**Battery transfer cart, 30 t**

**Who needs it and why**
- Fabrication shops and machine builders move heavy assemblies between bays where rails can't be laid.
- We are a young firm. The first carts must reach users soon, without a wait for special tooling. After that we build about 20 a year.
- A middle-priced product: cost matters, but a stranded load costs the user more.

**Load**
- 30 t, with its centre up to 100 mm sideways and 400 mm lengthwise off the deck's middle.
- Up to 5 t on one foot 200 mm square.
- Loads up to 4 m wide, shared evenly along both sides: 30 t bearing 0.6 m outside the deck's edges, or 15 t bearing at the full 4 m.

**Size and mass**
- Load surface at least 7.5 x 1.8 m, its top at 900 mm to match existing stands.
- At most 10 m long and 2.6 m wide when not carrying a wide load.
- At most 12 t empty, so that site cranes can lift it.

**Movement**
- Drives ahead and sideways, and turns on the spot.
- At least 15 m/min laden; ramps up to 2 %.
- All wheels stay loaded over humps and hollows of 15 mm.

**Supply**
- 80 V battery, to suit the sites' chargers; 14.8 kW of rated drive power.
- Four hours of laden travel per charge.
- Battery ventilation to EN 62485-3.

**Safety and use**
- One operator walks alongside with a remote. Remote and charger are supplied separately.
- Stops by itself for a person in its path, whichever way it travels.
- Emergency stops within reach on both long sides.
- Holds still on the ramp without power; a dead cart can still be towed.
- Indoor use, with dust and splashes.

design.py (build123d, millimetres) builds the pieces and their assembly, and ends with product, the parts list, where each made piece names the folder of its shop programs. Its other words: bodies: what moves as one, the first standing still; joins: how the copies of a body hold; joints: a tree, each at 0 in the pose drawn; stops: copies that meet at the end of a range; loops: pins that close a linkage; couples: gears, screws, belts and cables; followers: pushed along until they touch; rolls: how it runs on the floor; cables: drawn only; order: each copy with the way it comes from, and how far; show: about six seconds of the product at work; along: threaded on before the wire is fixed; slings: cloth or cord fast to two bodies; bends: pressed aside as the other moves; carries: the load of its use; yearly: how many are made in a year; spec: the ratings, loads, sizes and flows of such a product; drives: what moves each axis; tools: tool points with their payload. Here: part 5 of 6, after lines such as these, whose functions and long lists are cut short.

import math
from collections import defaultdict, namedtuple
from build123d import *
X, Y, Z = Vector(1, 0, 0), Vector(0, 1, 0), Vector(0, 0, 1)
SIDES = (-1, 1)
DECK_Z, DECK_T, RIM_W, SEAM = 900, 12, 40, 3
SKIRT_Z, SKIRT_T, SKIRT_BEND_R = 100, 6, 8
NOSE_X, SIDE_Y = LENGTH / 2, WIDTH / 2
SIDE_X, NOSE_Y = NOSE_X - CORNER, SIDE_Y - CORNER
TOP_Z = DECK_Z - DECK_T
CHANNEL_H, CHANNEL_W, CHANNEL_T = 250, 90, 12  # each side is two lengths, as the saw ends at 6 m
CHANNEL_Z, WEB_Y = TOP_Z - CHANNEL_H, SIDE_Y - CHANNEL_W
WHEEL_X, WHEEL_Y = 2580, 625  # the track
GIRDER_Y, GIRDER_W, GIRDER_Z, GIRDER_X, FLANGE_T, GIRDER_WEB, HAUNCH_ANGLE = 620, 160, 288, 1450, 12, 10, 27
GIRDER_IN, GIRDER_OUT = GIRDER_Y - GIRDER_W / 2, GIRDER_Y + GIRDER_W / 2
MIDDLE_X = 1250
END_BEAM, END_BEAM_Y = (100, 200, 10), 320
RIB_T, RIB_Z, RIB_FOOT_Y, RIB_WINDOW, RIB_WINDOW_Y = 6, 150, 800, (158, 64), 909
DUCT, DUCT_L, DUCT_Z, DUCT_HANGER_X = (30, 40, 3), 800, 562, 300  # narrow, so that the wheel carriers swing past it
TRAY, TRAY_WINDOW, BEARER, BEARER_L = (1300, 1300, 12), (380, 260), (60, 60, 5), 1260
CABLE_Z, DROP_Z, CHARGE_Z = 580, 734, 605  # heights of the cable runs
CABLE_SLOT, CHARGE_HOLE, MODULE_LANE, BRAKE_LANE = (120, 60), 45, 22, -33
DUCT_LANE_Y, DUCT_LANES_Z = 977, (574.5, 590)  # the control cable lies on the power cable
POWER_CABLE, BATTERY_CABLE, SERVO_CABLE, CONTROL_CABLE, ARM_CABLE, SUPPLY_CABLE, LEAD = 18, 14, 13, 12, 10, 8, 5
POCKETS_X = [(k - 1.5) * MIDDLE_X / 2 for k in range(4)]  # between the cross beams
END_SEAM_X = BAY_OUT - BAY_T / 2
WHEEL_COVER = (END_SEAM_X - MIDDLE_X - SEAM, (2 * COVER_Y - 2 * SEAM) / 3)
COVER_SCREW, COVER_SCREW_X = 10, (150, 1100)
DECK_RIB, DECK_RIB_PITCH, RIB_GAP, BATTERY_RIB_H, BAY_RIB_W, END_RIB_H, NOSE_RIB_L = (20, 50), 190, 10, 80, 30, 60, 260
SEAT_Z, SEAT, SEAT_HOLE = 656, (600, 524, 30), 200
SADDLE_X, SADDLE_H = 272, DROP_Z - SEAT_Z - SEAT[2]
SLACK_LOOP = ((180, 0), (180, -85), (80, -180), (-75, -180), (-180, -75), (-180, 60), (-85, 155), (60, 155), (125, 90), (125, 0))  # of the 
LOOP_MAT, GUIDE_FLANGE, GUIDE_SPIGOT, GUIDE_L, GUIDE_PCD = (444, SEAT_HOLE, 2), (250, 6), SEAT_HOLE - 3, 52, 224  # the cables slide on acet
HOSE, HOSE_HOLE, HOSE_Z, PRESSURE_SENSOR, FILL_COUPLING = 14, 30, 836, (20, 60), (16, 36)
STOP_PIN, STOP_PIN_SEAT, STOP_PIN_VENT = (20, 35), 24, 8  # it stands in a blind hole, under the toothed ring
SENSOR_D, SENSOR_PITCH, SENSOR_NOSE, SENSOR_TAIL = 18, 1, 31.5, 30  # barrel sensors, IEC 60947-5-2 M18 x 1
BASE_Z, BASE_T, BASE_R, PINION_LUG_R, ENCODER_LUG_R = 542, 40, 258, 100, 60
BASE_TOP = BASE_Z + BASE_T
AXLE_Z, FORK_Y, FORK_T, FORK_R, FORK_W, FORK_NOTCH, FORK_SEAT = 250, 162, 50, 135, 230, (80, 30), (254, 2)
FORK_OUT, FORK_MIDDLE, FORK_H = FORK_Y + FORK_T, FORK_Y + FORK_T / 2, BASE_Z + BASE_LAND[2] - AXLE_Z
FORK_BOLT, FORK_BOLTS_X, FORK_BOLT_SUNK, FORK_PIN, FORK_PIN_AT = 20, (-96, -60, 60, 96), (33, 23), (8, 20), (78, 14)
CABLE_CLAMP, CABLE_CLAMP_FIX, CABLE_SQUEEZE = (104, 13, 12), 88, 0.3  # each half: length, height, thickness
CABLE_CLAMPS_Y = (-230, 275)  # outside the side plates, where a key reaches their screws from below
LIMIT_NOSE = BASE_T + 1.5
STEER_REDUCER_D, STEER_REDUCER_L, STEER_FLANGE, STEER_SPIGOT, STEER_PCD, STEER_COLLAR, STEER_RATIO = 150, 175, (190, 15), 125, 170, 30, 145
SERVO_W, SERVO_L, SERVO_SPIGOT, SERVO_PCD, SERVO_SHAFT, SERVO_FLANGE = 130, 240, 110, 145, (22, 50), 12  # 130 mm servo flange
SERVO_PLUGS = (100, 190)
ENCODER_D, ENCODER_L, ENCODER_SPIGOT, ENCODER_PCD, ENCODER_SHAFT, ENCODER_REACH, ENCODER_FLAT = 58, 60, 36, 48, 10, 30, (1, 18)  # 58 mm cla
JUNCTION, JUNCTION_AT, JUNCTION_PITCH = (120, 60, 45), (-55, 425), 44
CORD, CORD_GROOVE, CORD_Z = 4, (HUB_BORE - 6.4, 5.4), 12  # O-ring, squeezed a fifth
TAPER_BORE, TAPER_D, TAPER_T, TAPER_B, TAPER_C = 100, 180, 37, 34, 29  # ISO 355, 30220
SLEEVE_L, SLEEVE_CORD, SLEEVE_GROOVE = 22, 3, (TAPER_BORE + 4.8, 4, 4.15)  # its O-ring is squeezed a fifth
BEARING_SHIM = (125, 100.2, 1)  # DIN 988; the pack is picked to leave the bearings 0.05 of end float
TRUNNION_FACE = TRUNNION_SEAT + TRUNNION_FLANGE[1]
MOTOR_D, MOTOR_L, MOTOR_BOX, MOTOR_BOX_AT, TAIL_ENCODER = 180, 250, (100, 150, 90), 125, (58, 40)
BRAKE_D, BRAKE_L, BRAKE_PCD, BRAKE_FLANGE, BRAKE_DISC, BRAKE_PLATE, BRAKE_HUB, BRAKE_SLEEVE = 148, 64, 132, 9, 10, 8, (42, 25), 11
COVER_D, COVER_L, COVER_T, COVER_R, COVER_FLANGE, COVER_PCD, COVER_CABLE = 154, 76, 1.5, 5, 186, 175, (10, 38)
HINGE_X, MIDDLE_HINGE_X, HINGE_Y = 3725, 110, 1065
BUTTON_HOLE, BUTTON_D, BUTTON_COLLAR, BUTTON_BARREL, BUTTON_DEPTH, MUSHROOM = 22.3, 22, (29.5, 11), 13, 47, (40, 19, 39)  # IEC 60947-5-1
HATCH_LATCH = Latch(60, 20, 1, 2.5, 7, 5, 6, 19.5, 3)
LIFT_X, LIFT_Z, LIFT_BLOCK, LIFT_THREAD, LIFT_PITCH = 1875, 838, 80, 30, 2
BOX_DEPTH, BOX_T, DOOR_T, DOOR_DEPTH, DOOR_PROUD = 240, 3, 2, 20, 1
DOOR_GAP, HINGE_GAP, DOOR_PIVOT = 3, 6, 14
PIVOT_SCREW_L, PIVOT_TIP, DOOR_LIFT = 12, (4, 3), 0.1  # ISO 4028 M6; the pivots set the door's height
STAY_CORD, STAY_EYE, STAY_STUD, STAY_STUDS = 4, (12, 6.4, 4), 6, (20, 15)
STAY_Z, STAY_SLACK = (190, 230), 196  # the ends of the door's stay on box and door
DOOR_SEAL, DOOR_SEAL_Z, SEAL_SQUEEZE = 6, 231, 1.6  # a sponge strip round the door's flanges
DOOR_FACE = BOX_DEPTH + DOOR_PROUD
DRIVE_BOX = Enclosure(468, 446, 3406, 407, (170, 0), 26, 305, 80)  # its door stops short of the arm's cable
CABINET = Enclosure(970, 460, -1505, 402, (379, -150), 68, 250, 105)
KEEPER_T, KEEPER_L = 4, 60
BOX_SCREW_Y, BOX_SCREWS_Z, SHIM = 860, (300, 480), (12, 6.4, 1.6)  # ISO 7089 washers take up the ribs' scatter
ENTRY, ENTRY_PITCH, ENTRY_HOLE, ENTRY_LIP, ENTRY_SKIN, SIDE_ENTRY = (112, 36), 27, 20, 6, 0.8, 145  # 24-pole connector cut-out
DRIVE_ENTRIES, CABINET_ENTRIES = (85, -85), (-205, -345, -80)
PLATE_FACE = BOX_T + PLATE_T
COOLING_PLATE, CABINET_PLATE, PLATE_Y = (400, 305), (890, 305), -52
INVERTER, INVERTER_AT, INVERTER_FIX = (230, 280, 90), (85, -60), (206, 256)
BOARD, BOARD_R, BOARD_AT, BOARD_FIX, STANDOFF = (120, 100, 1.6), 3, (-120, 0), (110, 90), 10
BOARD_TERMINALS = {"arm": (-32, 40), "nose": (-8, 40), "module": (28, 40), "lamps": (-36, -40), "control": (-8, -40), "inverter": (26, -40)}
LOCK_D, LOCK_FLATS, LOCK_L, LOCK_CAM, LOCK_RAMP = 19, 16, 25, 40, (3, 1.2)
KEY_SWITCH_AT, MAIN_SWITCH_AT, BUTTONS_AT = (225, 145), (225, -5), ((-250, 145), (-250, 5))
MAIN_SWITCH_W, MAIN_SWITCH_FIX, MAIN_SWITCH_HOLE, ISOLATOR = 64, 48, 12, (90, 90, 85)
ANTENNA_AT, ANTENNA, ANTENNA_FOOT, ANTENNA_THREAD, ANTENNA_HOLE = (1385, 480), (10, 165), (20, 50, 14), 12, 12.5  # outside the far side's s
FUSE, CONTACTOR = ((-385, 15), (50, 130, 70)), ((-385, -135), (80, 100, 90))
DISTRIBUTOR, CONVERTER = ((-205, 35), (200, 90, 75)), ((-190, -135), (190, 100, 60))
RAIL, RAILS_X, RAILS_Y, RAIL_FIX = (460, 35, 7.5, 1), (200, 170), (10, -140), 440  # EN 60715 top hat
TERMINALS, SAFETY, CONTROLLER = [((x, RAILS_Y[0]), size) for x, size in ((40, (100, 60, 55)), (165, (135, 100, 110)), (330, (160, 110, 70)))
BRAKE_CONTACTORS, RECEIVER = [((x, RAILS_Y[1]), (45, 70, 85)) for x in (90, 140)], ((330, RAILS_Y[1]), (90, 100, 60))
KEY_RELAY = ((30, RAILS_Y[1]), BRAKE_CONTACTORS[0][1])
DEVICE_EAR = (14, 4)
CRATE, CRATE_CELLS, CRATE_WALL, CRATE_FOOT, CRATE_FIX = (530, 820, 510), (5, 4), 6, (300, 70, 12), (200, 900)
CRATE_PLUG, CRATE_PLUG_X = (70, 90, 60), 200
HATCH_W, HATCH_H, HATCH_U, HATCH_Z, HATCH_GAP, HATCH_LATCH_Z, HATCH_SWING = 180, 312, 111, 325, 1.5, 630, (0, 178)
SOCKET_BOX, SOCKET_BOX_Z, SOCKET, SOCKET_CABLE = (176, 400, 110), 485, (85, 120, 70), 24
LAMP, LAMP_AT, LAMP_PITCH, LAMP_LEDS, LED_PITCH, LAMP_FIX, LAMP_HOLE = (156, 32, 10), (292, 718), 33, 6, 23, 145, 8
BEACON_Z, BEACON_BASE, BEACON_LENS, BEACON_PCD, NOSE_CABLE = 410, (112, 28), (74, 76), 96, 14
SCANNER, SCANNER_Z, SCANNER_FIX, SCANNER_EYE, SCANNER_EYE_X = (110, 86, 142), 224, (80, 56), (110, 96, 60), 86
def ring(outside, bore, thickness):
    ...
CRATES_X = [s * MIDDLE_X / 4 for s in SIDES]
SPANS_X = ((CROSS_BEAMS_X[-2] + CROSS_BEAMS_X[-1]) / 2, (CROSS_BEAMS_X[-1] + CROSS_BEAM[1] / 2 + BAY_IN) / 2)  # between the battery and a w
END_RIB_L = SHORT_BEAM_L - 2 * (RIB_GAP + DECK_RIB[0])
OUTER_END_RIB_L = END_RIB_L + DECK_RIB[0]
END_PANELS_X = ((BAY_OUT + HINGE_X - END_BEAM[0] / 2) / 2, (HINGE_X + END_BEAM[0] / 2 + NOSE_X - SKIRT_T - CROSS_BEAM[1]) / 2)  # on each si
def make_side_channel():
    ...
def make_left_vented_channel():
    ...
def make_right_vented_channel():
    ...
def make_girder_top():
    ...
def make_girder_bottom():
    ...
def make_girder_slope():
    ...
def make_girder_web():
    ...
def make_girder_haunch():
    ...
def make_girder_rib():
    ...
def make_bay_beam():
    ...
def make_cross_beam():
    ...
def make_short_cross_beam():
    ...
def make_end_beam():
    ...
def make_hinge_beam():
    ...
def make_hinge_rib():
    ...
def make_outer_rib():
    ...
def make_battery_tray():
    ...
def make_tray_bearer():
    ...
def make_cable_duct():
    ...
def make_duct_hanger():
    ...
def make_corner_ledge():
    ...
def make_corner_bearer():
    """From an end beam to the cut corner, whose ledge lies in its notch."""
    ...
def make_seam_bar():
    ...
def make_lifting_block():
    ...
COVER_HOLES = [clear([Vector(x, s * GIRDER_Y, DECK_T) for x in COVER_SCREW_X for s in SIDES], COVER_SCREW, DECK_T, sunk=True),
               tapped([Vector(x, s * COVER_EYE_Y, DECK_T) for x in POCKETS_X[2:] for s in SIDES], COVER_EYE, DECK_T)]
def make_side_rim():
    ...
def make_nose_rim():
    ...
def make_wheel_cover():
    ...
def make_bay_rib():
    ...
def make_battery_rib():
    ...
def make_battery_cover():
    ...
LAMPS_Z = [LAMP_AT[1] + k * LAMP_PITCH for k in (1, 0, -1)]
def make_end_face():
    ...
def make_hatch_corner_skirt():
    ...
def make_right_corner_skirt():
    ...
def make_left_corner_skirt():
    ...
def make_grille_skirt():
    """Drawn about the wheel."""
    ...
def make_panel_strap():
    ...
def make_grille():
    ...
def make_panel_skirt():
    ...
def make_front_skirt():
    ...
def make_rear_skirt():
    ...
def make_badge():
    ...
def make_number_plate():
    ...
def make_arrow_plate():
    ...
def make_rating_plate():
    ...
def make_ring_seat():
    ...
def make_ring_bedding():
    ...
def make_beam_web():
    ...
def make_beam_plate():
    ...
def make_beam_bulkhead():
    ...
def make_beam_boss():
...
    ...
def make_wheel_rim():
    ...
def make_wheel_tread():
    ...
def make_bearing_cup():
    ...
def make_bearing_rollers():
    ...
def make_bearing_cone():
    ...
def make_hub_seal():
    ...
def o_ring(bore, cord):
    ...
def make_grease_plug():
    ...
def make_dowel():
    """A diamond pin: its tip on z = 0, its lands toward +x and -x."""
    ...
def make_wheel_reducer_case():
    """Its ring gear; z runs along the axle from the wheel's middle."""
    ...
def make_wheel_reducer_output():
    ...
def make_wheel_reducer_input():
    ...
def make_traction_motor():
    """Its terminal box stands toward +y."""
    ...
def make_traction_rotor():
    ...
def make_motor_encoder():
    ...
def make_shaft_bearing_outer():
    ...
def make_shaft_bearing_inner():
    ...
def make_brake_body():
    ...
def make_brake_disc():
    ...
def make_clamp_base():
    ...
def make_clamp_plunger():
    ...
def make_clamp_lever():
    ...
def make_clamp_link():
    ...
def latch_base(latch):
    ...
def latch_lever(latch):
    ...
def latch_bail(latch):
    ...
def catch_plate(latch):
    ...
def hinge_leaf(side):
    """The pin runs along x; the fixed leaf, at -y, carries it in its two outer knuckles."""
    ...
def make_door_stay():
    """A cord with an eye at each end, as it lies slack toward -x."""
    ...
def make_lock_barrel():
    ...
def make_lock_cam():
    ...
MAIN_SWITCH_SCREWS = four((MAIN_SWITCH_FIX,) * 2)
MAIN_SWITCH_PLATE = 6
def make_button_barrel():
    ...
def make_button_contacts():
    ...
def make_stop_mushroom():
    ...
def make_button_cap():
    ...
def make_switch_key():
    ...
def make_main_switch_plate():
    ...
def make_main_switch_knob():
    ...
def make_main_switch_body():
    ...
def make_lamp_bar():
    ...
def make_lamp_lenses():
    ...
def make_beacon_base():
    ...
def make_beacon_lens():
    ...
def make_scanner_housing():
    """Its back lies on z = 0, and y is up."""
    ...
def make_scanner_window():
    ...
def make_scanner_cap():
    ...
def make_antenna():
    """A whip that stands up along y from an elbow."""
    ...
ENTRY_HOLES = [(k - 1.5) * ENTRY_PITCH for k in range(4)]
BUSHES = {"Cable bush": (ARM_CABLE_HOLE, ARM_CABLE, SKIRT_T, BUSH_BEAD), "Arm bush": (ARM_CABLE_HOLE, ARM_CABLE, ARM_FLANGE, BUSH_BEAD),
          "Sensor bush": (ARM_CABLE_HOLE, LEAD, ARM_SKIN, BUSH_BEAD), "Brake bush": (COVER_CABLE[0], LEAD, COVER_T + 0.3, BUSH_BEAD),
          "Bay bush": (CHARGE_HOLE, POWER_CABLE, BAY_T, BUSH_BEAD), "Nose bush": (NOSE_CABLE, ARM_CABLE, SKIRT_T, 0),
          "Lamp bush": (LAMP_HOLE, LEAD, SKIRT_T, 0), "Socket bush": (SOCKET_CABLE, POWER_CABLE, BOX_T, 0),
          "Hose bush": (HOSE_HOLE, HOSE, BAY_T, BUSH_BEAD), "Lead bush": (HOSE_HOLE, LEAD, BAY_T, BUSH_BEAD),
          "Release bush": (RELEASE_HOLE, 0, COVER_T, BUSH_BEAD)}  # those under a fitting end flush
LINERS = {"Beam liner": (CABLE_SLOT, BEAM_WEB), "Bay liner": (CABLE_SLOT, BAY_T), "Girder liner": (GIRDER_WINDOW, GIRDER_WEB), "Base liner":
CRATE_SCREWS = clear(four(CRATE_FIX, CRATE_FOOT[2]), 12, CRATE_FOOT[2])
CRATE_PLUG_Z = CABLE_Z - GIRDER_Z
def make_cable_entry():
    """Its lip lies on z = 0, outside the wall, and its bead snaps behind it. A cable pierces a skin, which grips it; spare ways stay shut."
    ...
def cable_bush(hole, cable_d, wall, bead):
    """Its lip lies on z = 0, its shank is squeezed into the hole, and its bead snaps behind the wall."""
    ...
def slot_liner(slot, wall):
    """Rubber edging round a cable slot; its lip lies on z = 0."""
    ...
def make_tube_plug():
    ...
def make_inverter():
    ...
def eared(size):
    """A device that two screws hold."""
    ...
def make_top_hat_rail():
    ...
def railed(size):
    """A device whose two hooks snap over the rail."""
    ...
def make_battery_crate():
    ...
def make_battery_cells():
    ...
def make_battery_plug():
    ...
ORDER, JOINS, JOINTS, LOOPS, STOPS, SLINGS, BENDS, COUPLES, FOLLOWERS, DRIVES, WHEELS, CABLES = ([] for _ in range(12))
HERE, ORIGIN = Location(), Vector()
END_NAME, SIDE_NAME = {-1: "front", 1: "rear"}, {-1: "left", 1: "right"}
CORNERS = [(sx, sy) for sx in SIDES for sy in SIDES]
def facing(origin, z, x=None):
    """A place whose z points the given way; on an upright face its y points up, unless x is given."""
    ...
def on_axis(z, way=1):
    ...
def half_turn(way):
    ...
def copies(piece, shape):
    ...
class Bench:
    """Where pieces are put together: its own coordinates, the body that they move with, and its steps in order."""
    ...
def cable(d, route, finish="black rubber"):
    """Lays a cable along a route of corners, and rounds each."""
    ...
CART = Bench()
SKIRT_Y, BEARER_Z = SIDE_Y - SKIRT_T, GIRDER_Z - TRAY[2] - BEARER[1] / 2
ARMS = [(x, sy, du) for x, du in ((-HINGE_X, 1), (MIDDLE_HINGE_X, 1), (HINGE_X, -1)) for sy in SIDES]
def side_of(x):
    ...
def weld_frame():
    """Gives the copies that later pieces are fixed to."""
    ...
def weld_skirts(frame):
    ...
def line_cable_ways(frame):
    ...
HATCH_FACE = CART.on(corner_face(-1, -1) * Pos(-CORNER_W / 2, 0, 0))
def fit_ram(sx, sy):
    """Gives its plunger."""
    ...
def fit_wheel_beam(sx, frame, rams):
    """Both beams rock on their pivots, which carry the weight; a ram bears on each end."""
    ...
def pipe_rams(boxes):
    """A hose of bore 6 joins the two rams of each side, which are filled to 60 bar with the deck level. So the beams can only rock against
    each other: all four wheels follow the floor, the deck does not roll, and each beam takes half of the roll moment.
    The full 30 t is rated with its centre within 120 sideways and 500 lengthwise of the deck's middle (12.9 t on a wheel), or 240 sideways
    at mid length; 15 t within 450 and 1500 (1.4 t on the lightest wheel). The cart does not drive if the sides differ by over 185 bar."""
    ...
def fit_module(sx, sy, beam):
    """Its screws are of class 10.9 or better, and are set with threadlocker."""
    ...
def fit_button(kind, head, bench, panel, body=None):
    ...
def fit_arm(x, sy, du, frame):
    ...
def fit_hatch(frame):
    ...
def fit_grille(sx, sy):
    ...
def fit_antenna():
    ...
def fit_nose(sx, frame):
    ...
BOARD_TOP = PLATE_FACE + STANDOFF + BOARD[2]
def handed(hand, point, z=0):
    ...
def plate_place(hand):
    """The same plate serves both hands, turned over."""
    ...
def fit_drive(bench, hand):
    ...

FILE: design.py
def fit_controls(bench, hand):
    bench.put("Cabinet plate", plate_place(hand), Z * SIDE_ENTRY, -X * hand * (CABINET_PLATE[0] / 2 + CABINET.keeper + BOX_T + 2 - CABINET.width / 2), Z * BOX_DEPTH)
    bench.screws("Cap", 6, 16, [handed(hand, p, PLATE_FACE) for p in plate_screws(CABINET_PLATE, 0)])
    for piece, device in (("Main fuse", FUSE), ("Main contactor", CONTACTOR), ("Distribution block", DISTRIBUTOR), ("Converter", CONVERTER)):
        bench.put(piece, Pos(handed(hand, device[0], PLATE_FACE)), Z * 100)
        bench.screws("Button", 4, 10, [handed(hand, p, PLATE_FACE + DEVICE_EAR[1]) for p in ears(device)])
    rails = {y: bench.put("Top hat rail", Pos(hand * x, y, PLATE_FACE), Z * BOX_DEPTH) for x, y in zip(RAILS_X, RAILS_Y)}
    bench.screws("Button", 4, 8, [handed(hand, p, PLATE_FACE + RAIL[3]) for p in RAIL_SCREWS])
    for piece, (place, _) in (("Terminal strip", TERMINALS), ("Safety controller", SAFETY), ("Vehicle controller", CONTROLLER), ("Radio receiver", RECEIVER),
                              ("Key relay", KEY_RELAY), *[("Brake contactor", device) for device in BRAKE_CONTACTORS]):
        bench.put(piece, Pos(handed(hand, place, PLATE_FACE)), Z * 100, snap=[rails[place[1]]])


def fit_panel(door, hand):
    face = lambda place: door.on(Pos(handed(hand, place, DOOR_FACE)))
    key = fit_button("Key switch", "lock", face(KEY_SWITCH_AT), DOOR_T, "key switch")
    for place in BUTTONS_AT:
        fit_button("Push button", "cap", face(place), DOOR_T)
    switch = face(MAIN_SWITCH_AT)
    case = switch.put("Main switch body", HERE, -Z * 30)
    _, knob = switch.step([switch.copy("Main switch plate"), switch.copy("Main switch knob", body="main switch")], Z * 30)
    switch.screws("Button", 4, 16, [p + Z * MAIN_SWITCH_PLATE for p in MAIN_SWITCH_SCREWS])
    for name, place, detent in (("key switch", KEY_SWITCH_AT, key), ("main switch", MAIN_SWITCH_AT, [case, knob])):
        face(place).hinge(name, ORIGIN, -Z, range=[0, 90], holds_by=detent)

def fit_enclosure(name, box, x, sy, hand):
    """Built and wired on the bench, raised behind the skirt, and screwed between two ribs."""
    cabinet, door_name, lock_name = box == CABINET, f"{name} door", f"{name} lock"
    cart = CART.on(facing((x, sy * (SIDE_Y - BOX_DEPTH), box.z), Y * sy))
    bench, entry_y = cart.aside(), CABLE_Z - box.z
    shell = bench.put("Cabinet" if cabinet else "Right drive box" if hand > 0 else "Left drive box")
    keeper = bench.put("Panel keeper" if cabinet else "Door keeper", Pos(hand * ((box.width - box.keeper) / 2 - BOX_T), box.lock[1], DOOR_FACE - DOOR_DEPTH - KEEPER_T), Z * 50, weld=[shell])
    holes = box_holes(box, hand)
    for k, nuts in enumerate(holes[:5]):
        bench.clinch(6, nuts, shell, far_side=k in (1, 2))
    for entry in CABINET_ENTRIES if cabinet else DRIVE_ENTRIES:
        bench.put("Cable entry", facing((hand * entry, entry_y, 0), -Z), -Z * 30, snap=[shell])
    (fit_controls if cabinet else fit_drive)(bench, hand)
    door_ = bench.aside(body=door_name)
    leaf = door_.put("Panel door" if cabinet else "Drive door", half_turn(1 if cabinet else hand) * Pos(0, 0, DOOR_FACE) * Rot(0, 180, 0))
    lock = door_.on(Pos(handed(hand, box.lock, DOOR_FACE)) * half_turn(hand))
    barrel = lock.put("Lock barrel", HERE, Z * 40)
    lock.put("Lock nut", on_axis(-DOOR_T, -1), -Z * 40)
    cam = lock.put("Lock cam", HERE, -Z * 40, body=lock_name)
    if cabinet:
        fit_panel(door_, hand)
    stay_at = lambda z: facing((hand * (pivot_x(box) + box.stay), DOOR_T - door_size(box)[1] / 2, z), Y, X * hand)
    bench.put("Box stud", stay_at(STAY_Z[0]) * on_axis(-BOX_T - DOOR_GAP - DOOR_T), -Y * 25, press=[shell])
    bench.put("Stay spacer", stay_at(STAY_Z[0]) * on_axis(-DOOR_GAP - DOOR_T), Y * 20)
    door_.put("Door stud", stay_at(STAY_Z[1]) * on_axis(-DOOR_T), -Y * 20, press=[leaf])
    SLINGS.append([door_.put("Door stay", stay_at(sum(STAY_Z) / 2), Y * 20), bench.body, door_name])  # it comes taut before the open door meets the box
    door_.put("Stay nut", stay_at(STAY_Z[1]) * on_axis(STAY_EYE[2]), Y * 15)
    bench.mount(door_name, door_, -X * hand * (HINGE_GAP - 0.5), Z * 100)
    BENDS.append([bench.put("Panel seal" if cabinet else "Door seal", half_turn(hand) * on_axis(DOOR_SEAL_Z), Z * 30, body=door_name, glue=[leaf]), shell])
    pivot = Vector(hand * pivot_x(box), 0, DOOR_FACE - DOOR_PIVOT)
    for s in SIDES:
        bench.put("Door pivot", facing(pivot + Y * s * (door_size(box)[1] / 2 + DOOR_LIFT + PIVOT_SCREW_L - PIVOT_TIP[1]), Y * s, X), Y * s * 20)
    bench.put("Stay nut", stay_at(STAY_Z[0]) * on_axis(STAY_EYE[2]), Y * (entry_y + door_size(box)[1] / 2 - STAY_STUDS[0] / 2), X * hand * box.width)
    lock.hinge(lock_name, ORIGIN, Z, range=[0, 90], holds_by=[barrel, cam])
    bench.hinge(door_name, pivot, -Y * hand, range=[0, box.swing], after={lock_name: 90}, holds_by=[cam, keeper])
    STOPS.append({"joint": door_name, "at": 0, "between": [leaf, keeper]})
    cart.mount(f"{name} enclosure", bench, -Z * 45, -Y * 600)
    for s, side in zip(SIDES, holes[1:3]):
        cart.step([cart.copy("Shim washer", facing(point, X * s)) for point in side.points], -Z * 120)
        cart.screw_up("Cap", 6, 16, side, SHIM[2] + RIB_T)
        if cabinet or s == hand:
            cart.put("Cable entry", facing((s * box.width / 2, entry_y, SIDE_ENTRY), X * s, Z), X * s * 30, snap=[shell])
    return cart


def fit_battery(frame):
    for x in CRATES_X:
        for sy in SIDES:
            CART.put("Tube plug", facing((x, sy * BEARER_L / 2, BEARER_Z), Y * sy), Y * sy * 25, press=[frame["bearers"][x]])
        crate = CART.on(Pos(x, 0, GIRDER_Z))
        plugs = [crate.copy("Battery plug", facing((s * CRATE_PLUG_X, -CRATE[1] / 2, CRATE_PLUG_Z), -Y)) for s in SIDES]
        crate.step([crate.copy("Battery crate"), crate.copy("Battery cells"), *plugs], Z * 700)
        crate.screw_up("Cap", 12, 25, CRATE_SCREWS)


def lay_cover(end, name, piece, place, ribs, **joins):
    """ribs: (piece, place) of the bars that are welded under it."""
    bench = end.aside(place)
    cover = bench.put(piece, **joins)
    for rib, where in ribs:
        bench.put(rib, where, -Z * 100, weld=[cover])
    end.mount(name, bench, Z * 150)
    return cover


def wheel_cover_ribs(side, middle):
    """side is 0 for the middle cover; the outer ones also lie on a girder and a side channel, and need fewer ribs there."""
    lanes, low = [(k - 1.5) * DECK_RIB_PITCH for k in range(4)][::side or 1], -DECK_RIB[1] / 2
    bays, spans = (lanes[:3], lanes[:1]) if side else (lanes, lanes)
    return [("Bay rib", Pos(WHEEL_X - middle, y, low)) for y in bays] + [("Span rib", Pos(x - middle, y, low)) for x in SPANS_X for y in spans]


def end_cover_ribs():
    """Ribs span each panel, and a rib along each end beam spreads their load onto it."""
    (inner, nose), low, edge = END_PANELS_X, -END_RIB_H / 2, (END_RIB_L + DECK_RIB[0]) / 2
    rows, crosswise = [inner + k * DECK_RIB_PITCH for k in (-1, 0, 1)], Rot(0, 0, 90)
    ribs = [("End rib", Pos(x, 0, low) * crosswise) for x in (*rows, nose)]
    for s in SIDES:
        ribs += [("Outer end rib", Pos(x, s * (WEB_Y - RIB_GAP - OUTER_END_RIB_L / 2), low) * crosswise) for x in rows]
        ribs += [("End rib", Pos(inner, s * y, low)) for y in (edge, 2 * END_BEAM_Y - edge)] + [("Nose rib", Pos(nose, s * edge, low))]
    return ribs


def lay_deck(frame):
    deck, covers, middle = CART.on(Pos(0, 0, TOP_Z)), [], (MIDDLE_X + END_SEAM_X) / 2
    battery_ribs = [("Battery rib", Pos(x + s * DECK_RIB_PITCH / 2, 0, -BATTERY_RIB_H / 2) * Rot(0, 0, 90)) for x in POCKETS_X[2:] for s in SIDES]
    for sx in SIDES:
        end = deck.on(half_turn(sx))
        covers.append(lay_cover(end, f"{END_NAME[sx]} battery cover", "Battery cover", HERE, battery_ribs))
        end.screw_up("Sunk", COVER_SCREW, 25, COVER_HOLES[0])
        bays = [frame["bays"][sx, s] for s in SIDES]
        for k in (-1, 0, 1):
            place = Pos(middle, k * (WHEEL_COVER[1] + SEAM), 0)
            covers.append(lay_cover(end, f"{END_NAME[sx]} wheel cover {k + 2}", "Wheel cover", place, wheel_cover_ribs(k, middle), rests=[*bays, frame["beams"][sx * MIDDLE_X]]))
        bearers = [bays[1], frame["nose beams"][sx], *[frame[kind][sx, sy] for kind in ("end beams", "channels") for sy in SIDES]]
        covers.append(lay_cover(end, f"{END_NAME[sx]} end cover", "End cover", HERE, end_cover_ribs(), rests=bearers))
    for sx, sy in CORNERS:
        CART.put("Hoist ring", facing((sx * LIFT_X, sy * (WEB_Y + CHANNEL_T + LIFT_BLOCK), LIFT_Z), Y * sy), Y * sy * 50)
    return covers


# ---------------------------------------------------------------- wiring
# Rails: 80 V, 250 A from the two fused crates in series, through both poles of the main switch, the main fuse and the contactor to the
#   distribution block. Two of the block's ways are fed ahead of the contactor: 10 A to the converter, 80 A to the charging socket.
#   24 V, 20 A from the converter, through the key relay to the terminal strip (2 x 4 mm2). The key switches only the relay's coil, 0.2 A,
#   from a 2 A way of the strip that is fed ahead of the relay. Both rails float: no current runs in the frame.
# The charging cable (2 x 16 mm2) has two pilot cores: a plug in the socket opens their loop, and the cart cannot drive.
# Each drive box gets a power cable (80 V, 2 x 16 mm2) and a control cable (24 V, brake supply, CAN, stop loop, STO, the scanner's lines).
#   Its inverter feeds the traction motor (4 x 6 mm2) and the steering motor (4 x 2.5 mm2).
#   Its interface board switches both brakes (24 V, 1.7 A and 0.8 A), reads both limit switches, and passes on the three
#   encoders: all in the module's signal cable, which the junction box splits. It also takes the nearest arm's stop
#   button and sensor, a scanner or a beacon, and at the front left the three lamp bars. At the front, each side's pressure sensor
#   shares the control cable's 24 V and CAN terminals.
# The safety controller has a pair of inputs each for the loop of six stop buttons, the radio stop, the front scanner, the rear scanner
#   and the charging pilot. It drops the inverters' two STO lines, the main contactor, and the two brake contactors, whose contacts
#   carry the brakes' 10 A in series; it reads all three back, and a push button resets it.
#   It sets the leading scanner's long field and the trailing one's short field, so the cart can back away from a stop; a warning
#   field slows the cart first. Docking and crabbing run at creep speed, while the operator holds the radio's enabling switch.
# Cable ties, the cables' plugs, the hoses' unions and the edging of the ribs' windows and notches are left out

def to_board(hand, terminal, depth, y=0):
    x, row = hand * BOARD_AT[0] + hand * BOARD_TERMINALS[terminal][0], BOARD_AT[1] + hand * BOARD_TERMINALS[terminal][1] + y
    return [(x, row, depth), (x, row, BOARD_TOP)]


def beside(corners, gap):
    """A level route, so far to the left of another."""
    ways = [(b - a).normalized() for a, b in zip(corners, corners[1:])]
    return [corner + Z.cross(into + out) * gap / (1 + into.dot(out)) for corner, into, out in zip(corners[1:], ways, ways[1:])]


def wire_module(module, beam, box, hand):
    """From their clamp on the beam, three cables lie loose in a loop of 1.2 m on the ring seat's mat, which winds and unwinds as the wheel steers.
    They drop through the bell mouth, the slewing ring and the lined slot, and run out in the tray under the base plate."""
    under, (junction_x, junction_z), (junction_l, junction_h, junction_d) = BASE_Z - CABLE_CLAMP[1], JUNCTION_AT, JUNCTION
    cart, face, entry = Bench(module.origin, beam), FORK_OUT + junction_d / 2, [[hand * (x + hole) for hole in ENTRY_HOLES] for x in DRIVE_ENTRIES]
    plug = lambda k: [PINION_AT + Vector(0, SERVO_W / 2 + y, BASE_Z - STEER_REDUCER_L - SERVO_PLUGS[k]) for y in (25 + 55, 25)]
    above = lambda point, z: (point.X, point.Y, z)
    inverter = lambda x: [(x, INVERTER_AT[1] + INVERTER[1] / 2, 70)]
    motor_y = TRUNNION_FACE + MOTOR_BOX_AT
    to_lid = lambda lane, x, y: [(lane, y, under), *[(junction_x + x, at, junction_z + 15) for at in (y, FORK_OUT + junction_d)]]  # past the clamp, and back to the junction box
    runs = [(POWER_CABLE, 0, entry[0][0], inverter(entry[0][0]), [(0, motor_y, under), (0, motor_y, AXLE_Z + MOTOR_D / 2 + MOTOR_BOX[2])]),
            (SERVO_CABLE, 1, entry[0][1], inverter(entry[0][1]), [(MODULE_LANE, plug(0)[0].Y, under), above(plug(0)[0], under), *plug(0)]),
            (CONTROL_CABLE, -1, entry[1][3], to_board(hand, "module", 70), to_lid(-MODULE_LANE, -25, CABLE_CLAMPS_Y[1] + 50))]
    for d, lane, x, inside, tail in runs:
        drop, lying = Vector(1, 1, 0) * lane * MODULE_LANE, SEAT_Z + SEAT[2] + LOOP_MAT[2] + POWER_CABLE / 2 + 1
        loop = beside([Vector(u, v) * -hand for u, v in ((SADDLE_X, 0), *SLACK_LOOP, (0, 0))], hand * lane * MODULE_LANE)
        slack = cart.route(*[point + Z * (DROP_Z if k < 2 else lying + GUIDE_FLANGE[1] * (k > 6)) for k, point in enumerate([*loop, drop])])
        wall, lane_y = box.point((x, 0, 0)), slack[0][1].Y
        route = box.route(*inside[::-1], (x, CABLE_Z - DRIVE_BOX.z, 70)) + CART.route((wall.X, lane_y, CABLE_Z), (wall.X, lane_y, DROP_Z))
        cable(d, route + slack + module.route(drop + Z * under, *tail), "orange rubber" if lane >= 0 else "black rubber")
    left, right, low = junction_x - junction_l / 2, junction_x + junction_l / 2, junction_z - junction_h / 2
    encoder_z, tail_y, brake_y = BASE_TOP - ENCODER_L, TRUNNION_FACE + MOTOR_L + TAIL_ENCODER[1] / 2, -TRUNNION_FACE - COVER_CABLE[1]
    side, around = -MOTOR_D / 2 - 10, PINION_AT + Vector(1, 1, 0) * (STEER_REDUCER_D / 2 + 5)
    switch = lambda k: above(SWITCHES[k], BASE_Z - SENSOR_TAIL)
    leads = [[(left, face, junction_z), (ENCODER_AT.X, face, junction_z), above(ENCODER_AT, encoder_z)],
             [(side, face + 15, low), (side, face + 15, low - 20), (side, tail_y, low - 60), (side, tail_y, AXLE_Z), (-TAIL_ENCODER[0] / 2, tail_y, AXLE_Z)],
             [*to_lid(BRAKE_LANE, -50, CABLE_CLAMPS_Y[1] + 25)[::-1], (BRAKE_LANE, brake_y, under), (0, brake_y, AXLE_Z + COVER_D), (0, brake_y, AXLE_Z + COVER_D / 2 + 15), (0, brake_y, AXLE_Z + BRAKE_D / 2)],
             [(right, face, junction_z + 20), above(SWITCHES[1], junction_z + 20), switch(1)],
             [(right, face + 8, junction_z + 8), (FORK_R - 20, face + 8, junction_z + 8), (FORK_R - 20, around.Y, junction_z + 8), above(around, junction_z + 8), (around.X, SWITCHES[0].Y, junction_z + 8), above(SWITCHES[0], junction_z + 8), switch(0)],
             [(right, face + 8, junction_z - 5), (FORK_R - 30, face + 8, junction_z - 5), (FORK_R - 30, plug(1)[0].Y, junction_z - 5), (FORK_R - 30, plug(1)[0].Y, plug(1)[0].Z), *plug(1)]]
    for lead in leads:  # steering encoder, motor encoder, brake, two limit switches, steering motor's brake and feedback
        cable(LEAD, module.route(*lead))
    cable(ARM_CABLE, box.route(*to_board(hand, "inverter", 70)[::-1], (hand * (INVERTER_AT[0] - INVERTER_FIX[0] / 2 + 10), BOARD_AT[1] + hand * BOARD_TERMINALS["inverter"][1], 70)))


def wire_drive_box(sx, sy, box, cabinet, arm):
    hand, entry_y, cabinet_y = sx * sy, CABLE_Z - DRIVE_BOX.z, CABLE_Z - CABINET.z
    lanes = lambda k, x: (x, sy * DUCT_LANE_Y, DUCT_LANES_Z[k])
    duct_end = sx * (WHEEL_X + DUCT_L / 2)
    for k, d in enumerate((POWER_CABLE, CONTROL_CABLE)):
        depth, slot = SIDE_ENTRY + ENTRY_HOLES[2 + k], CORNERS.index((sx, sy))
        target = Vector(-TERMINALS[0][0] + (slot - 1.5) * 22, TERMINALS[0][1], PLATE_FACE + RAIL[2] + TERMINALS[1][2]) if k else Vector(-DISTRIBUTOR[0][0] + sx * 60, DISTRIBUTOR[0][1], PLATE_FACE + DISTRIBUTOR[1][2])
        if sy < 0:  # out of the cabinet's side
            start = cabinet.route(target, (target.X, target.Y, depth), (target.X, cabinet_y, depth), (sx * (CABINET.width / 2 + 35), cabinet_y, depth))
            start += CART.route(lanes(k, CABINET.x + sx * (CABINET.width / 2 + 90 - 25 * k)))
        else:  # out of its back, and across through the girders
            x = -CABINET_ENTRIES[0] + sx * ENTRY_HOLES[3 - k]
            inside = [target, (target.X, target.Y, 130 + 7 * sx), (x, cabinet_y, 130 + 7 * sx)] if k else [(x, DISTRIBUTOR[0][1] + DISTRIBUTOR[1][1] / 2, 70), (x, cabinet_y, 70)]
            start = cabinet.route(*inside) + CART.route(lanes(k, CABINET.x + x))
        inverter = hand * (INVERTER_AT[0] + 50), INVERTER_AT[1] + 100
        end = to_board(hand, "control", depth) if k else [(*inverter, depth), (*inverter, PLATE_FACE + INVERTER[2])]
        cable(d, start + CART.route(lanes(k, duct_end + sx * (20 + 40 * k))) + box.route((hand * (DRIVE_BOX.width / 2 + 45), entry_y, depth), (end[0][0], entry_y, depth), *end), "black rubber" if k else "orange rubber")
    holes = [hand * (DRIVE_ENTRIES[1] + hole) for hole in ENTRY_HOLES]
    behind = lambda k, y, z: (box.point((holes[k], 0, 0)).X, sy * y, z)
    corner = arm[-1][1]
    cable(ARM_CABLE, arm + CART.route((corner.X, sy * (GIRDER_OUT - 20), corner.Z), behind(0, GIRDER_OUT - 20, CABLE_Z)) + box.route((holes[0], entry_y, 70), *to_board(hand, "arm", 70)))
    z, turn = SCANNER_Z if hand > 0 else BEACON_Z, sx * (SIDE_X + 100)
    nose = CART.route((sx * NOSE_X, 0, z), (turn, 0, z), (turn, sy * GIRDER_Y, z), behind(2, GIRDER_Y, z), behind(2, GIRDER_Y, CABLE_Z))
    cable(ARM_CABLE, nose + box.route((holes[2], entry_y, 90), *to_board(hand, "nose", 90)))
    for k, z in zip((1, 0, -1), LAMPS_Z) if sx < 0 and sy < 0 else ():
        lamp = HATCH_FACE.route((LAMP_AT[0], z, 0), (LAMP_AT[0], z, -140 - 10 * k), (LAMP_AT[0], DRIVE_BOX.z, -140 - 10 * k))
        y = abs(lamp[-1][1].Y)
        cable(LEAD, lamp + CART.route(behind(1, y, DRIVE_BOX.z), behind(1, y, CABLE_Z + 6 * k)) + box.route((holes[1], entry_y + 6 * k, 110 + 6 * k), *to_board(hand, "lamps", 110 + 6 * k, -6 * k)))


def wire_cabinet(cabinet, arms):
    entry_y, holes = CABLE_Z - CABINET.z, [-CABINET_ENTRIES[1] + hole for hole in ENTRY_HOLES]
    edge = lambda device, x, side, z=45: (-device[0][0] + x, device[0][1] + side * device[1][1] / 2, z)
    plug_y, plugs_x = -CRATE[1] / 2 - CRATE_PLUG[2] / 2, [x + s * CRATE_PLUG_X for x in CRATES_X for s in SIDES]
    wall_x = [CABINET.x + x for x in holes]
    cable(BATTERY_CABLE, CART.route((plugs_x[1] + CRATE_PLUG[0] / 2, plug_y, CABLE_Z), (plugs_x[2] - CRATE_PLUG[0] / 2, plug_y, CABLE_Z)))
    plus = CART.route((plugs_x[0] - CRATE_PLUG[0] / 2, plug_y, CABLE_Z), (wall_x[3], plug_y, CABLE_Z))
    over = CABLE_Z + 110
    minus = CART.route((plugs_x[3], plug_y, CABLE_Z + CRATE_PLUG[1] / 2), (plugs_x[3], plug_y, over), (wall_x[1], plug_y, over), (wall_x[1], plug_y, CABLE_Z))
    door_, back, fold = cabinet.on(body="panel door"), DOOR_FACE - BUTTON_DEPTH + 12, -pivot_x(CABINET) - 30
    for k, (feed, hole, device, finish) in enumerate(((plus, holes[3], FUSE, "red rubber"), (minus, holes[1], DISTRIBUTOR, "black rubber"))):
        # Fine-stranded cables hang along the door's hinge, to each pole of the main switch and back
        x, y, turn, step = -MAIN_SWITCH_AT[0] + 40 * k - 20, MAIN_SWITCH_AT[1], fold - 12 - 18 * k, 18 * k
        cable(BATTERY_CABLE, feed + cabinet.route((hole, entry_y, 125)) + door_.route((turn, y - 125 + step, back), (x, y - 125 + step, back), (x, y - ISOLATOR[1] / 2, back)), finish)
        terminal = (-device[0][0] + 80 * k, device[0][1] - 30)
        returning = door_.route((x, y + ISOLATOR[1] / 2, back), (x, y + 118 - step, back), (turn, y + 118 - step, back))
        cable(BATTERY_CABLE, returning + cabinet.route((*terminal, 145), (*terminal, PLATE_FACE + device[1][2])), finish)
    socket_ = HATCH_FACE.route(*[(HATCH_U, SOCKET_BOX_Z, -SKIRT_T - SOCKET_BOX[2] - depth) for depth in (-BOX_T, 300)])
    charge = socket_ + CART.route((-DRIVE_BOX.x, 0, CHARGE_Z), (wall_x[0], 0, CHARGE_Z), (wall_x[0], plug_y / 2, CABLE_Z))
    cable(POWER_CABLE, charge + cabinet.route((holes[0], entry_y, 70), edge(DISTRIBUTOR, 68, 1, 70)), "orange rubber")
    cable(BATTERY_CABLE, cabinet.route(edge(FUSE, 0, -1, 45), edge(CONTACTOR, 0, 1, 45)), "red rubber")
    cable(BATTERY_CABLE, cabinet.route(*[(-device[0][0] + s * device[1][0] / 2, DISTRIBUTOR[0][1] - 25, 55) for device, s in ((FUSE, -1), (DISTRIBUTOR, 1))]), "red rubber")  # to the ways ahead of the contactor
    bus = edge(DISTRIBUTOR, 92, -1, 55)
    cable(BATTERY_CABLE, cabinet.route((-CONTACTOR[0][0] - CONTACTOR[1][0] / 2, CONTACTOR[0][1], 55), (bus[0], CONTACTOR[0][1], 55), bus), "red rubber")
    loop = lambda a, b, y: cabinet.route(a, (a[0], y, a[2]), (b[0], y, b[2]), b)
    down = lambda device, end: cabinet.route((end[0], edge(device, 0, -1)[1], end[2]), end)
    supplies = [down(DISTRIBUTOR, edge(CONVERTER, 0, 1, 40)), loop(edge(CONVERTER, -70, 1, 40), edge(TERMINALS, 35, -1), -55), loop(edge(TERMINALS, -5, -1, 30), edge(RECEIVER, 0, 1, 30), -58),
                *[loop(edge(TERMINALS, 15 * k - 35, 1), edge(device, 0, 1), 85 + 10 * k) for k, device in enumerate((SAFETY, CONTROLLER))]]
    brakes = [down(TERMINALS, edge(BRAKE_CONTACTORS[0], 12, 1)), loop(*[edge(device, 0, -1) for device in BRAKE_CONTACTORS], -195), loop(edge(BRAKE_CONTACTORS[1], 12, 1, 60), edge(TERMINALS, -20, -1, 60), -80)]
    pilot, radio_stop = loop(edge(DISTRIBUTOR, -85, 1, 60), edge(SAFETY, 55, 1, 60), 115), loop(edge(RECEIVER, 20, 1), edge(SAFETY, -45, -1), -65)
    coils = [loop(edge(SAFETY, -55, -1), edge(CONTACTOR, 0, -1), -212), *[down(SAFETY, edge(device, -15, 1, 80)) for device in BRAKE_CONTACTORS]]
    for route in (*supplies, *brakes, pilot, radio_stop, *coils, down(TERMINALS, edge(KEY_RELAY, -12, 1))):
        cable(LEAD, route)
    for route in (loop(edge(CONVERTER, -70, -1, 62), edge(KEY_RELAY, 0, -1, 62), -212), down(TERMINALS, edge(KEY_RELAY, 5, 1, 58))):
        cable(SUPPLY_CABLE, route, "red rubber")
    aerial, way_out = edge(RECEIVER, -30, 1, 30), ENTRY_HOLES[3] - CABINET_ENTRIES[2]
    coax = cabinet.route(aerial, (aerial[0], -65, 30), (aerial[0] - 65, -65, 30), (aerial[0] - 65, entry_y - 40, 30), (way_out, entry_y - 40, 30), (way_out, entry_y, 30))
    cable(LEAD, coax + CART.route(*[(-ANTENNA_AT[0], y, z) for y, z in ((RIB_FOOT_Y, CABLE_Z), (RIB_FOOT_Y, ANTENNA_AT[1]), (SIDE_Y - ANTENNA_FOOT[2], ANTENNA_AT[1]))]))
    for k, (x, y) in enumerate((*BUTTONS_AT[::-1], KEY_SWITCH_AT)):
        lane, start = 30 + 8 * k, (-TERMINALS[0][0] + 30 - 15 * k, TERMINALS[0][1] - 20, PLATE_FACE + RAIL[2] + TERMINALS[1][2])
        fixed = cabinet.route(start, (*start[:2], 110 + 6 * k), (fold, lane + 50, 110 + 6 * k))
        half = BUTTON_COLLAR[0] / 2 + 4
        cable(LEAD, fixed + door_.route((fold, lane + 30, back), (-x, lane + 30, back), (-x, y + half * side_of(lane + 30 - y), back)))
    for sy, arm in arms.items():  # the middle arms
        corner, y, depth = arm[-1][1], sy * (SIDE_Y - BOX_DEPTH + SIDE_ENTRY + ENTRY_HOLES[1]), SIDE_ENTRY + ENTRY_HOLES[1] if sy < 0 else 100
        route = arm + CART.route((corner.X, y, corner.Z), (corner.X - 90, y, CABLE_Z))
        route += cabinet.route((-SAFETY[0][0] - 10, entry_y, depth)) if sy < 0 else CART.route((wall_x[2], y, CABLE_Z)) + cabinet.route((holes[2], entry_y, depth), (holes[2] - 60, entry_y + 30, depth), (-SAFETY[0][0] + 10, entry_y + 30, depth))
        cable(ARM_CABLE, route + cabinet.route(edge(SAFETY, 10 * sy, 1, min(depth, 120))))


FRAME = weld_frame()
weld_skirts(FRAME)
line_cable_ways(FRAME)
RAMS = {corner: fit_ram(*corner) for corner in CORNERS}
BEAMS = {sx: fit_wheel_beam(sx, FRAME, RAMS) for sx in SIDES}
MODULES = {(sx, sy): fit_module(sx, sy, BEAMS[sx]) for sx, sy in CORNERS}
BOXES = {(sx, sy): fit_enclosure(f"{END_NAME[sx]} {SIDE_NAME[sy]}", DRIVE_BOX, sx * DRIVE_BOX.x, sy, sx * sy) for sx, sy in CORNERS}
PANEL = fit_enclosure("panel", CABINET, CABINET.x, -1, -1)
pipe_rams(BOXES)
ARM_ROUTES = {(x, sy): fit_arm(x, sy, du, FRAME) for x, sy, du in ARMS}
for corner_ in CORNERS:
    fit_grille(*corner_)
fit_hatch(FRAME)
fit_antenna()
for end_ in SIDES:
    fit_nose(end_, FRAME)
fit_battery(FRAME)
COVERS = lay_deck(FRAME)
for (end_, side_), drive_box in BOXES.items():
    wire_module(MODULES[end_, side_], BEAMS[end_], drive_box, end_ * side_)
    wire_drive_box(end_, side_, drive_box, PANEL, ARM_ROUTES[end_ * HINGE_X, side_])
wire_cabinet(PANEL, {sy: ARM_ROUTES[MIDDLE_HINGE_X, sy] for sy in SIDES})

if __name__ == "__main__":
    assembly = Compound(children=[
        *copies("Girder bottom", make_girder_bottom()),  # Girder bottom
        *copies("Girder web", make_girder_web()),  # Girder web
        *copies("Girder rib", make_girder_rib()),  # Girder rib
        *copies("Girder slope", make_girder_slope()),  # Girder slope
        *copies("Girder haunch", make_girder_haunch()),  # Girder haunch
        *copies("Girder top", make_girder_top()),  # Girder top
        *copies("Cross beam", make_cross_beam()),  # Cross beam
        *copies("Battery tray", make_battery_tray()),  # Battery tray
        *copies("Tray bearer", make_tray_bearer()),  # Tray bearer
        *copies("Bay beam", make_bay_beam()),  # Bay beam
        *copies("Side channel", make_side_channel()),  # Side channel
        *copies("Left vented channel", make_left_vented_channel()),  # Left vented channel
        *copies("Right vented channel", make_right_vented_channel()),  # Right vented channel
        *copies("Outer rib", make_outer_rib()),  # Outer rib
        *copies("Hinge rib", make_hinge_rib()),  # Hinge rib
        *copies("Seam bar", make_seam_bar()),  # Seam bar
        *copies("Bay boss", make_bay_boss()),  # Bay boss

        *copies("End beam", make_end_beam()),  # End beam
        *copies("Hinge beam", make_hinge_beam()),  # Hinge beam
        *copies("Short cross beam", make_short_cross_beam()),  # Short cross beam
        *copies("Lifting block", make_lifting_block()),  # Lifting block
        *copies("Rock stop", make_rock_stop()),  # Rock stop
        *copies("Ram plate", make_ram_plate()),  # Ram plate
        *copies("Hinge post", make_hinge_post()),  # Hinge post
        *copies("Right hinge block", make_right_hinge_block()),  # Right hinge block
        *copies("Left hinge block", make_left_hinge_block()),  # Left hinge block
        *copies("End face", make_end_face()),  # End face
        *copies("Panel skirt", make_panel_skirt()),  # Panel skirt
        *copies("Grille skirt", make_grille_skirt()),  # Grille skirt
        *copies("Grille", make_grille()),  # Grille
        *copies("Cable duct", make_cable_duct()),  # Cable duct
        *copies("Duct hanger", make_duct_hanger()),  # Duct hanger
        *copies("Panel strap", make_panel_strap()),  # Panel strap
        *copies("Hatch corner skirt", make_hatch_corner_skirt()),  # Hatch corner skirt
        *copies("Corner ledge", make_corner_ledge()),  # Corner ledge
        *copies("Corner bearer", make_corner_bearer()),  # Corner bearer
        *copies("Side rim", make_side_rim()),  # Side rim
        *copies("Front skirt", make_front_skirt()),  # Front skirt
        *copies("Left corner skirt", make_left_corner_skirt()),  # Left corner skirt
        *copies("Rear skirt", make_rear_skirt()),  # Rear skirt
        *copies("Right corner skirt", make_right_corner_skirt()),  # Right corner skirt
        *copies("Nose rim", make_nose_rim()),  # Nose rim
        *copies("Badge", make_badge()),  # Badge
        *copies("Hinge foot", make_hinge_foot()),  # Hinge foot
        *copies("Hinge head", make_hinge_head()),  # Hinge head
        *copies("Socket box", make_socket_box()),  # Socket box
        *copies("Girder liner", slot_liner(*LINERS["Girder liner"])),  # Girder liner
        *copies("Bay liner", slot_liner(*LINERS["Bay liner"])),  # Bay liner
        *copies("Bay bush", cable_bush(*BUSHES["Bay bush"])),  # Bay bush
        *copies("Hose bush", cable_bush(*BUSHES["Hose bush"])),  # Hose bush
        *copies("Lead bush", cable_bush(*BUSHES["Lead bush"])),  # Lead bush
        *copies("Ram case", make_ram_case()),  # Ram case
        *copies("Ram plunger", make_ram_plunger()),  # Ram plunger
        *copies("Pressure sensor", port_fitting(*PRESSURE_SENSOR)),  # Pressure sensor
        *copies("Fill coupling", port_fitting(*FILL_COUPLING)),  # Fill coupling
        *copies("Ring seat", make_ring_seat()),  # Ring seat
        *copies("Beam web", make_beam_web()),  # Beam web
        *copies("Beam plate", make_beam_plate()),  # Beam plate
        *copies("Beam bulkhead", make_beam_bulkhead()),  # Beam bulkhead
        *copies("Beam boss", make_beam_boss()),  # Beam boss
        *copies("Pivot bearing outer", make_pivot_bearing_outer()),  # Pivot bearing outer
        *copies("Pivot bearing inner", make_pivot_bearing_inner()),  # Pivot bearing inner
        *copies("Ring bedding", make_ring_bedding()),  # Ring bedding
        *copies("Beam liner", slot_liner(*LINERS["Beam liner"])),  # Beam liner
        *copies("Loop mat", make_loop_mat()),  # Loop mat
        *copies("Cable guide", make_cable_guide()),  # Cable guide
        *copies("Thrust washer", make_thrust_washer()),  # Thrust washer
        *copies("Pivot pin", make_pivot_pin()),  # Pivot pin
        *copies("Carrier base", make_carrier_base()),  # Carrier base
        *copies("Base liner", slot_liner(*LINERS["Base liner"])),  # Base liner
        *copies("Carrier side", make_carrier_side()),  # Carrier side
        *copies("Carrier dowel", dowel(*FORK_PIN)),  # Carrier dowel
        *copies("Stop pin", dowel(*STOP_PIN)),  # Stop pin
        *copies("Limit switch", barrel_sensor(LIMIT_NOSE)),  # Limit switch
        *copies("Cable clamp", make_cable_clamp()),  # Cable clamp
        *copies("Cable saddle", make_cable_saddle()),  # Cable saddle
        *copies("Cable tray", make_cable_tray()),  # Cable tray
        *copies("Junction box", make_junction_box()),  # Junction box
        *copies("Wheel hub", make_wheel_hub()),  # Wheel hub
        *copies("Wheel rim", make_wheel_rim()),  # Wheel rim
        *copies("Wheel tread", make_wheel_tread()),  # Wheel tread
        *copies("Output shield", make_output_shield()),  # Output shield
        *copies("O-ring", o_ring(math.floor(CORD_GROOVE[0]), CORD)),  # O-ring
        *copies("Bearing cup", make_bearing_cup()),  # Bearing cup
        *copies("Bearing rollers", make_bearing_rollers()),  # Bearing rollers
        *copies("Bearing cone", make_bearing_cone()),  # Bearing cone
        *copies("Hub seal", make_hub_seal()),  # Hub seal
        *copies("Seal sleeve", make_seal_sleeve()),  # Seal sleeve
        *copies("Sleeve O-ring", o_ring(TAPER_BORE, SLEEVE_CORD)),  # Sleeve O-ring
        *copies("Dowel", make_dowel()),  # Dowel
        *copies("Wheel reducer case", make_wheel_reducer_case()),  # Wheel reducer case
        *copies("Wheel reducer output", make_wheel_reducer_output()),  # Wheel reducer output
        *copies("Wheel reducer input", make_wheel_reducer_input()),  # Wheel reducer input
        *copies("Drive shield", make_drive_shield()),  # Drive shield
        *copies("Grease plug", make_grease_plug()),  # Grease plug
        *copies("Bearing shim", ring(*BEARING_SHIM)),  # Bearing shim
        *copies("Idle trunnion", make_idle_trunnion()),  # Idle trunnion
        *copies("Drive trunnion", make_drive_trunnion()),  # Drive trunnion
        *copies("Sun shaft", make_sun_shaft()),  # Sun shaft
        *copies("Shaft bearing inner", make_shaft_bearing_inner()),  # Shaft bearing inner
        *copies("Shaft bearing outer", make_shaft_bearing_outer()),  # Shaft bearing outer
        *copies("Key 8x7x32", parallel_key(32)),  # Key 8x7x32
        *copies("Key 8x7x20", parallel_key(20)),  # Key 8x7x20
        *copies("Brake body", make_brake_body()),  # Brake body
        *copies("Brake disc", make_brake_disc()),  # Brake disc
        *copies("Brake cover", make_brake_cover()),  # Brake cover
        *copies("Brake bush", cable_bush(*BUSHES["Brake bush"])),  # Brake bush
        *copies("Release bush", cable_bush(*BUSHES["Release bush"])),  # Release bush
        *copies("Traction motor", make_traction_motor()),  # Traction motor
        *copies("Traction rotor", make_traction_rotor()),  # Traction rotor
        *copies("Motor encoder", make_motor_encoder()),  # Motor encoder
        *copies("Coupling", make_coupling()),  # Coupling
        *copies("Steering reducer case", make_steering_reducer_case()),  # Steering reducer case
        *copies("Steering reducer output", make_steering_reducer_output()),  # Steering reducer output
        *copies("Steering reducer input", make_steering_reducer_input()),  # Steering reducer input
        *copies("Steering motor", make_steering_motor()),  # Steering motor
        *copies("Steering rotor", make_steering_rotor()),  # Steering rotor
        *copies("Slewing inner ring", make_slewing_inner_ring()),  # Slewing inner ring
        *copies("Slewing balls", make_slewing_balls()),  # Slewing balls
        *copies("Slewing seal", make_slewing_seal()),  # Slewing seal
        *copies("Slewing outer ring", make_slewing_outer_ring()),  # Slewing outer ring
        *copies("Stop block", make_stop_block()),  # Stop block
        *copies("Pinion", make_pinion()),  # Pinion
        *copies("Pinion end plate", make_pinion_end_plate()),  # Pinion end plate
        *copies("Encoder plate", make_encoder_plate()),  # Encoder plate
        *copies("Steering encoder", make_steering_encoder()),  # Steering encoder
        *copies("Encoder shaft", make_encoder_shaft()),  # Encoder shaft
        *copies("Encoder gear", make_encoder_gear()),  # Encoder gear
        *copies("Right drive box", make_right_drive_box()),  # Right drive box
        *copies("Door keeper", make_door_keeper()),  # Door keeper
        *copies("Clinch nut M6", clinch_nut(6)),  # Clinch nut M6
        *copies("Cable entry", make_cable_entry()),  # Cable entry
        *copies("Cooling plate", make_cooling_plate()),  # Cooling plate
        *copies("Inverter", make_inverter()),  # Inverter
        *copies("Standoff", make_standoff()),  # Standoff
        *copies("Interface board", make_interface_board()),  # Interface board
        *copies("Drive door", make_drive_door()),  # Drive door
        *copies("Lock barrel", make_lock_barrel()),  # Lock barrel
        *copies("Lock nut", hex_nut(LOCK_D, 22, 3)),  # Lock nut
        *copies("Lock cam", make_lock_cam()),  # Lock cam
        *copies("Box stud", clinch_stud(STAY_STUDS[0])),  # Box stud
        *copies("Stay spacer", ring(*STAY_EYE[:2], DOOR_GAP + DOOR_T)),  # Stay spacer
        *copies("Door stud", clinch_stud(STAY_STUDS[1])),  # Door stud
        *copies("Door stay", make_door_stay()),  # Door stay
        *copies("Stay nut", make_stay_nut()),  # Stay nut
        *copies("Door pivot", make_door_pivot()),  # Door pivot
        *copies("Door seal", door_seal(DRIVE_BOX)),  # Door seal
        *copies("Panel seal", door_seal(CABINET)),  # Panel seal
        *copies("Shim washer", ring(*SHIM)),  # Shim washer
        *copies("Left drive box", make_left_drive_box()),  # Left drive box
        *copies("Cabinet", make_cabinet()),  # Cabinet
        *copies("Panel keeper", make_panel_keeper()),  # Panel keeper
        *copies("Cabinet plate", make_cabinet_plate()),  # Cabinet plate
        *copies("Main fuse", eared(FUSE[1])),  # Main fuse
        *copies("Main contactor", eared(CONTACTOR[1])),  # Main contactor
        *copies("Distribution block", eared(DISTRIBUTOR[1])),  # Distribution block
        *copies("Converter", eared(CONVERTER[1])),  # Converter
        *copies("Top hat rail", make_top_hat_rail()),  # Top hat rail
        *copies("Terminal strip", railed(TERMINALS[1])),  # Terminal strip
        *copies("Safety controller", railed(SAFETY[1])),  # Safety controller
        *copies("Brake contactor", railed(BRAKE_CONTACTORS[0][1])),  # Brake contactor
        *copies("Key relay", railed(KEY_RELAY[1])),  # Key relay
        *copies("Vehicle controller", railed(CONTROLLER[1])),  # Vehicle controller
        *copies("Radio receiver", railed(RECEIVER[1])),  # Radio receiver
        *copies("Antenna", make_antenna()),  # Antenna
        *copies("Antenna nut", hex_nut(ANTENNA_THREAD, 18, 6)),  # Antenna nut
        *copies("Panel door", make_panel_door()),  # Panel door
        *copies("Key switch barrel", make_button_barrel()),  # Key switch barrel
        *copies("Key switch lock", make_switch_key()),  # Key switch lock
        *copies("Key switch nut", hex_nut(BUTTON_D, 26, 5)),  # Key switch nut
        *copies("Key switch contacts", make_button_contacts()),  # Key switch contacts
        *copies("Push button barrel", make_button_barrel()),  # Push button barrel
        *copies("Push button cap", make_button_cap()),  # Push button cap
        *copies("Push button nut", hex_nut(BUTTON_D, 26, 5)),  # Push button nut
        *copies("Push button contacts", make_button_contacts()),  # Push button contacts
        *copies("Main switch body", make_main_switch_body()),  # Main switch body
        *copies("Main switch plate", make_main_switch_plate()),  # Main switch plate
        *copies("Main switch knob", make_main_switch_knob()),  # Main switch knob
        *copies("Arm root", make_arm_root()),  # Arm root
        *copies("Upper lug", make_upper_lug()),  # Upper lug
        *copies("Arm keeper", make_arm_keeper()),  # Arm keeper
        *copies("Wide arm keeper", make_wide_arm_keeper()),  # Wide arm keeper
        *copies("Keeper cap", make_keeper_cap()),  # Keeper cap
        *copies("Keeper pad", make_keeper_pad()),  # Keeper pad
        *copies("Lower lug", make_lower_lug()),  # Lower lug
        *copies("Arm web", make_arm_web()),  # Arm web
        *copies("Arm top", make_arm_top()),  # Arm top
        *copies("Arm bottom", make_arm_bottom()),  # Arm bottom
        *copies("Arm slope", make_arm_slope()),  # Arm slope
        *copies("Arm tip", make_arm_tip()),  # Arm tip
        *copies("Arm bulkhead", make_arm_bulkhead()),  # Arm bulkhead
        *copies("Arm rib", make_arm_rib()),  # Arm rib
        *copies("Arm skin", make_arm_skin()),  # Arm skin
        *copies("Stop hood", make_stop_hood()),  # Stop hood
        *copies("Sensor lug", make_sensor_lug()),  # Sensor lug
        *copies("Arm sensor", barrel_sensor(SENSOR_NOSE)),  # Arm sensor
        *copies("Sensor bush", cable_bush(*BUSHES["Sensor bush"])),  # Sensor bush
        *copies("Cable bush", cable_bush(*BUSHES["Cable bush"])),  # Cable bush
        *copies("Arm bush", cable_bush(*BUSHES["Arm bush"])),  # Arm bush
        *copies("Stop button barrel", make_button_barrel()),  # Stop button barrel
        *copies("Stop button mushroom", make_stop_mushroom()),  # Stop button mushroom
        *copies("Stop button nut", hex_nut(BUTTON_D, 26, 5)),  # Stop button nut
        *copies("Stop button contacts", make_button_contacts()),  # Stop button contacts
        *copies("Brace lug", make_brace_lug()),  # Brace lug
        *copies("Brace rib", make_brace_rib()),  # Brace rib
        *copies("Brace web", make_brace_web()),  # Brace web
        *copies("Brace strap", make_brace_strap()),  # Brace strap
        *copies("Brace pivot", make_brace_pivot()),  # Brace pivot
        *copies("Circlip", make_circlip_ring()),  # Circlip
        *copies("Drop pin", make_drop_pin()),  # Drop pin
        *copies("Hinge washer", make_hinge_washer()),  # Hinge washer
        *copies("Hinge pin", make_hinge_pin()),  # Hinge pin
        *copies("Clamp base", make_clamp_base()),  # Clamp base
        *copies("Clamp plunger", make_clamp_plunger()),  # Clamp plunger
        *copies("Clamp lever", make_clamp_lever()),  # Clamp lever
        *copies("Clamp link", make_clamp_link()),  # Clamp link
        *copies("Socket bush", cable_bush(*BUSHES["Socket bush"])),  # Socket bush
        *copies("Clinch nut M4", clinch_nut(4)),  # Clinch nut M4
        *copies("Charging socket", eared(SOCKET)),  # Charging socket
        *copies("Hatch", make_hatch()),  # Hatch
        *copies("Hinge fixed leaf", hinge_leaf(-1)),  # Hinge fixed leaf
        *copies("Hinge moving leaf", hinge_leaf(1)),  # Hinge moving leaf
        *copies("Hatch catch", catch_plate(HATCH_LATCH)),  # Hatch catch
        *copies("Hatch latch base", latch_base(HATCH_LATCH)),  # Hatch latch base
        *copies("Hatch latch lever", latch_lever(HATCH_LATCH)),  # Hatch latch lever
        *copies("Hatch latch bail", latch_bail(HATCH_LATCH)),  # Hatch latch bail
        *copies("Lamp bush", cable_bush(*BUSHES["Lamp bush"])),  # Lamp bush
        *copies("Red lamp bar", make_lamp_bar()),  # Red lamp bar
        *copies("Red lamp lenses", make_lamp_lenses()),  # Red lamp lenses
        *copies("White lamp bar", make_lamp_bar()),  # White lamp bar
        *copies("White lamp lenses", make_lamp_lenses()),  # White lamp lenses
        *copies("Green lamp bar", make_lamp_bar()),  # Green lamp bar
        *copies("Green lamp lenses", make_lamp_lenses()),  # Green lamp lenses
        *copies("Number plate", make_number_plate()),  # Number plate
        *copies("Arrow plate", make_arrow_plate()),  # Arrow plate
        *copies("Rating plate", make_rating_plate()),  # Rating plate
        *copies("Nose bush", cable_bush(*BUSHES["Nose bush"])),  # Nose bush
        *copies("Beacon base", make_beacon_base()),  # Beacon base
        *copies("Beacon lens", make_beacon_lens()),  # Beacon lens
        *copies("Scanner housing", make_scanner_housing()),  # Scanner housing
        *copies("Scanner window", make_scanner_window()),  # Scanner window
        *copies("Scanner cap", make_scanner_cap()),  # Scanner cap
        *copies("Guard frame", make_guard_frame()),  # Guard frame
        *copies("Guard hood", make_guard_hood()),  # Guard hood
        *copies("Guard foot", make_guard_foot()),  # Guard foot
        *copies("Tube plug", make_tube_plug()),  # Tube plug
        *copies("Battery plug", make_battery_plug()),  # Battery plug
        *copies("Battery crate", make_battery_crate()),  # Battery crate
        *copies("Battery cells", make_battery_cells()),  # Battery cells
        *copies("Battery cover", make_battery_cover()),  # Battery cover
        *copies("Wheel cover", make_wheel_cover()),  # Wheel cover
        *copies("Battery rib", make_battery_rib()),  # Battery rib
        *copies("Bay rib", make_bay_rib()),  # Bay rib
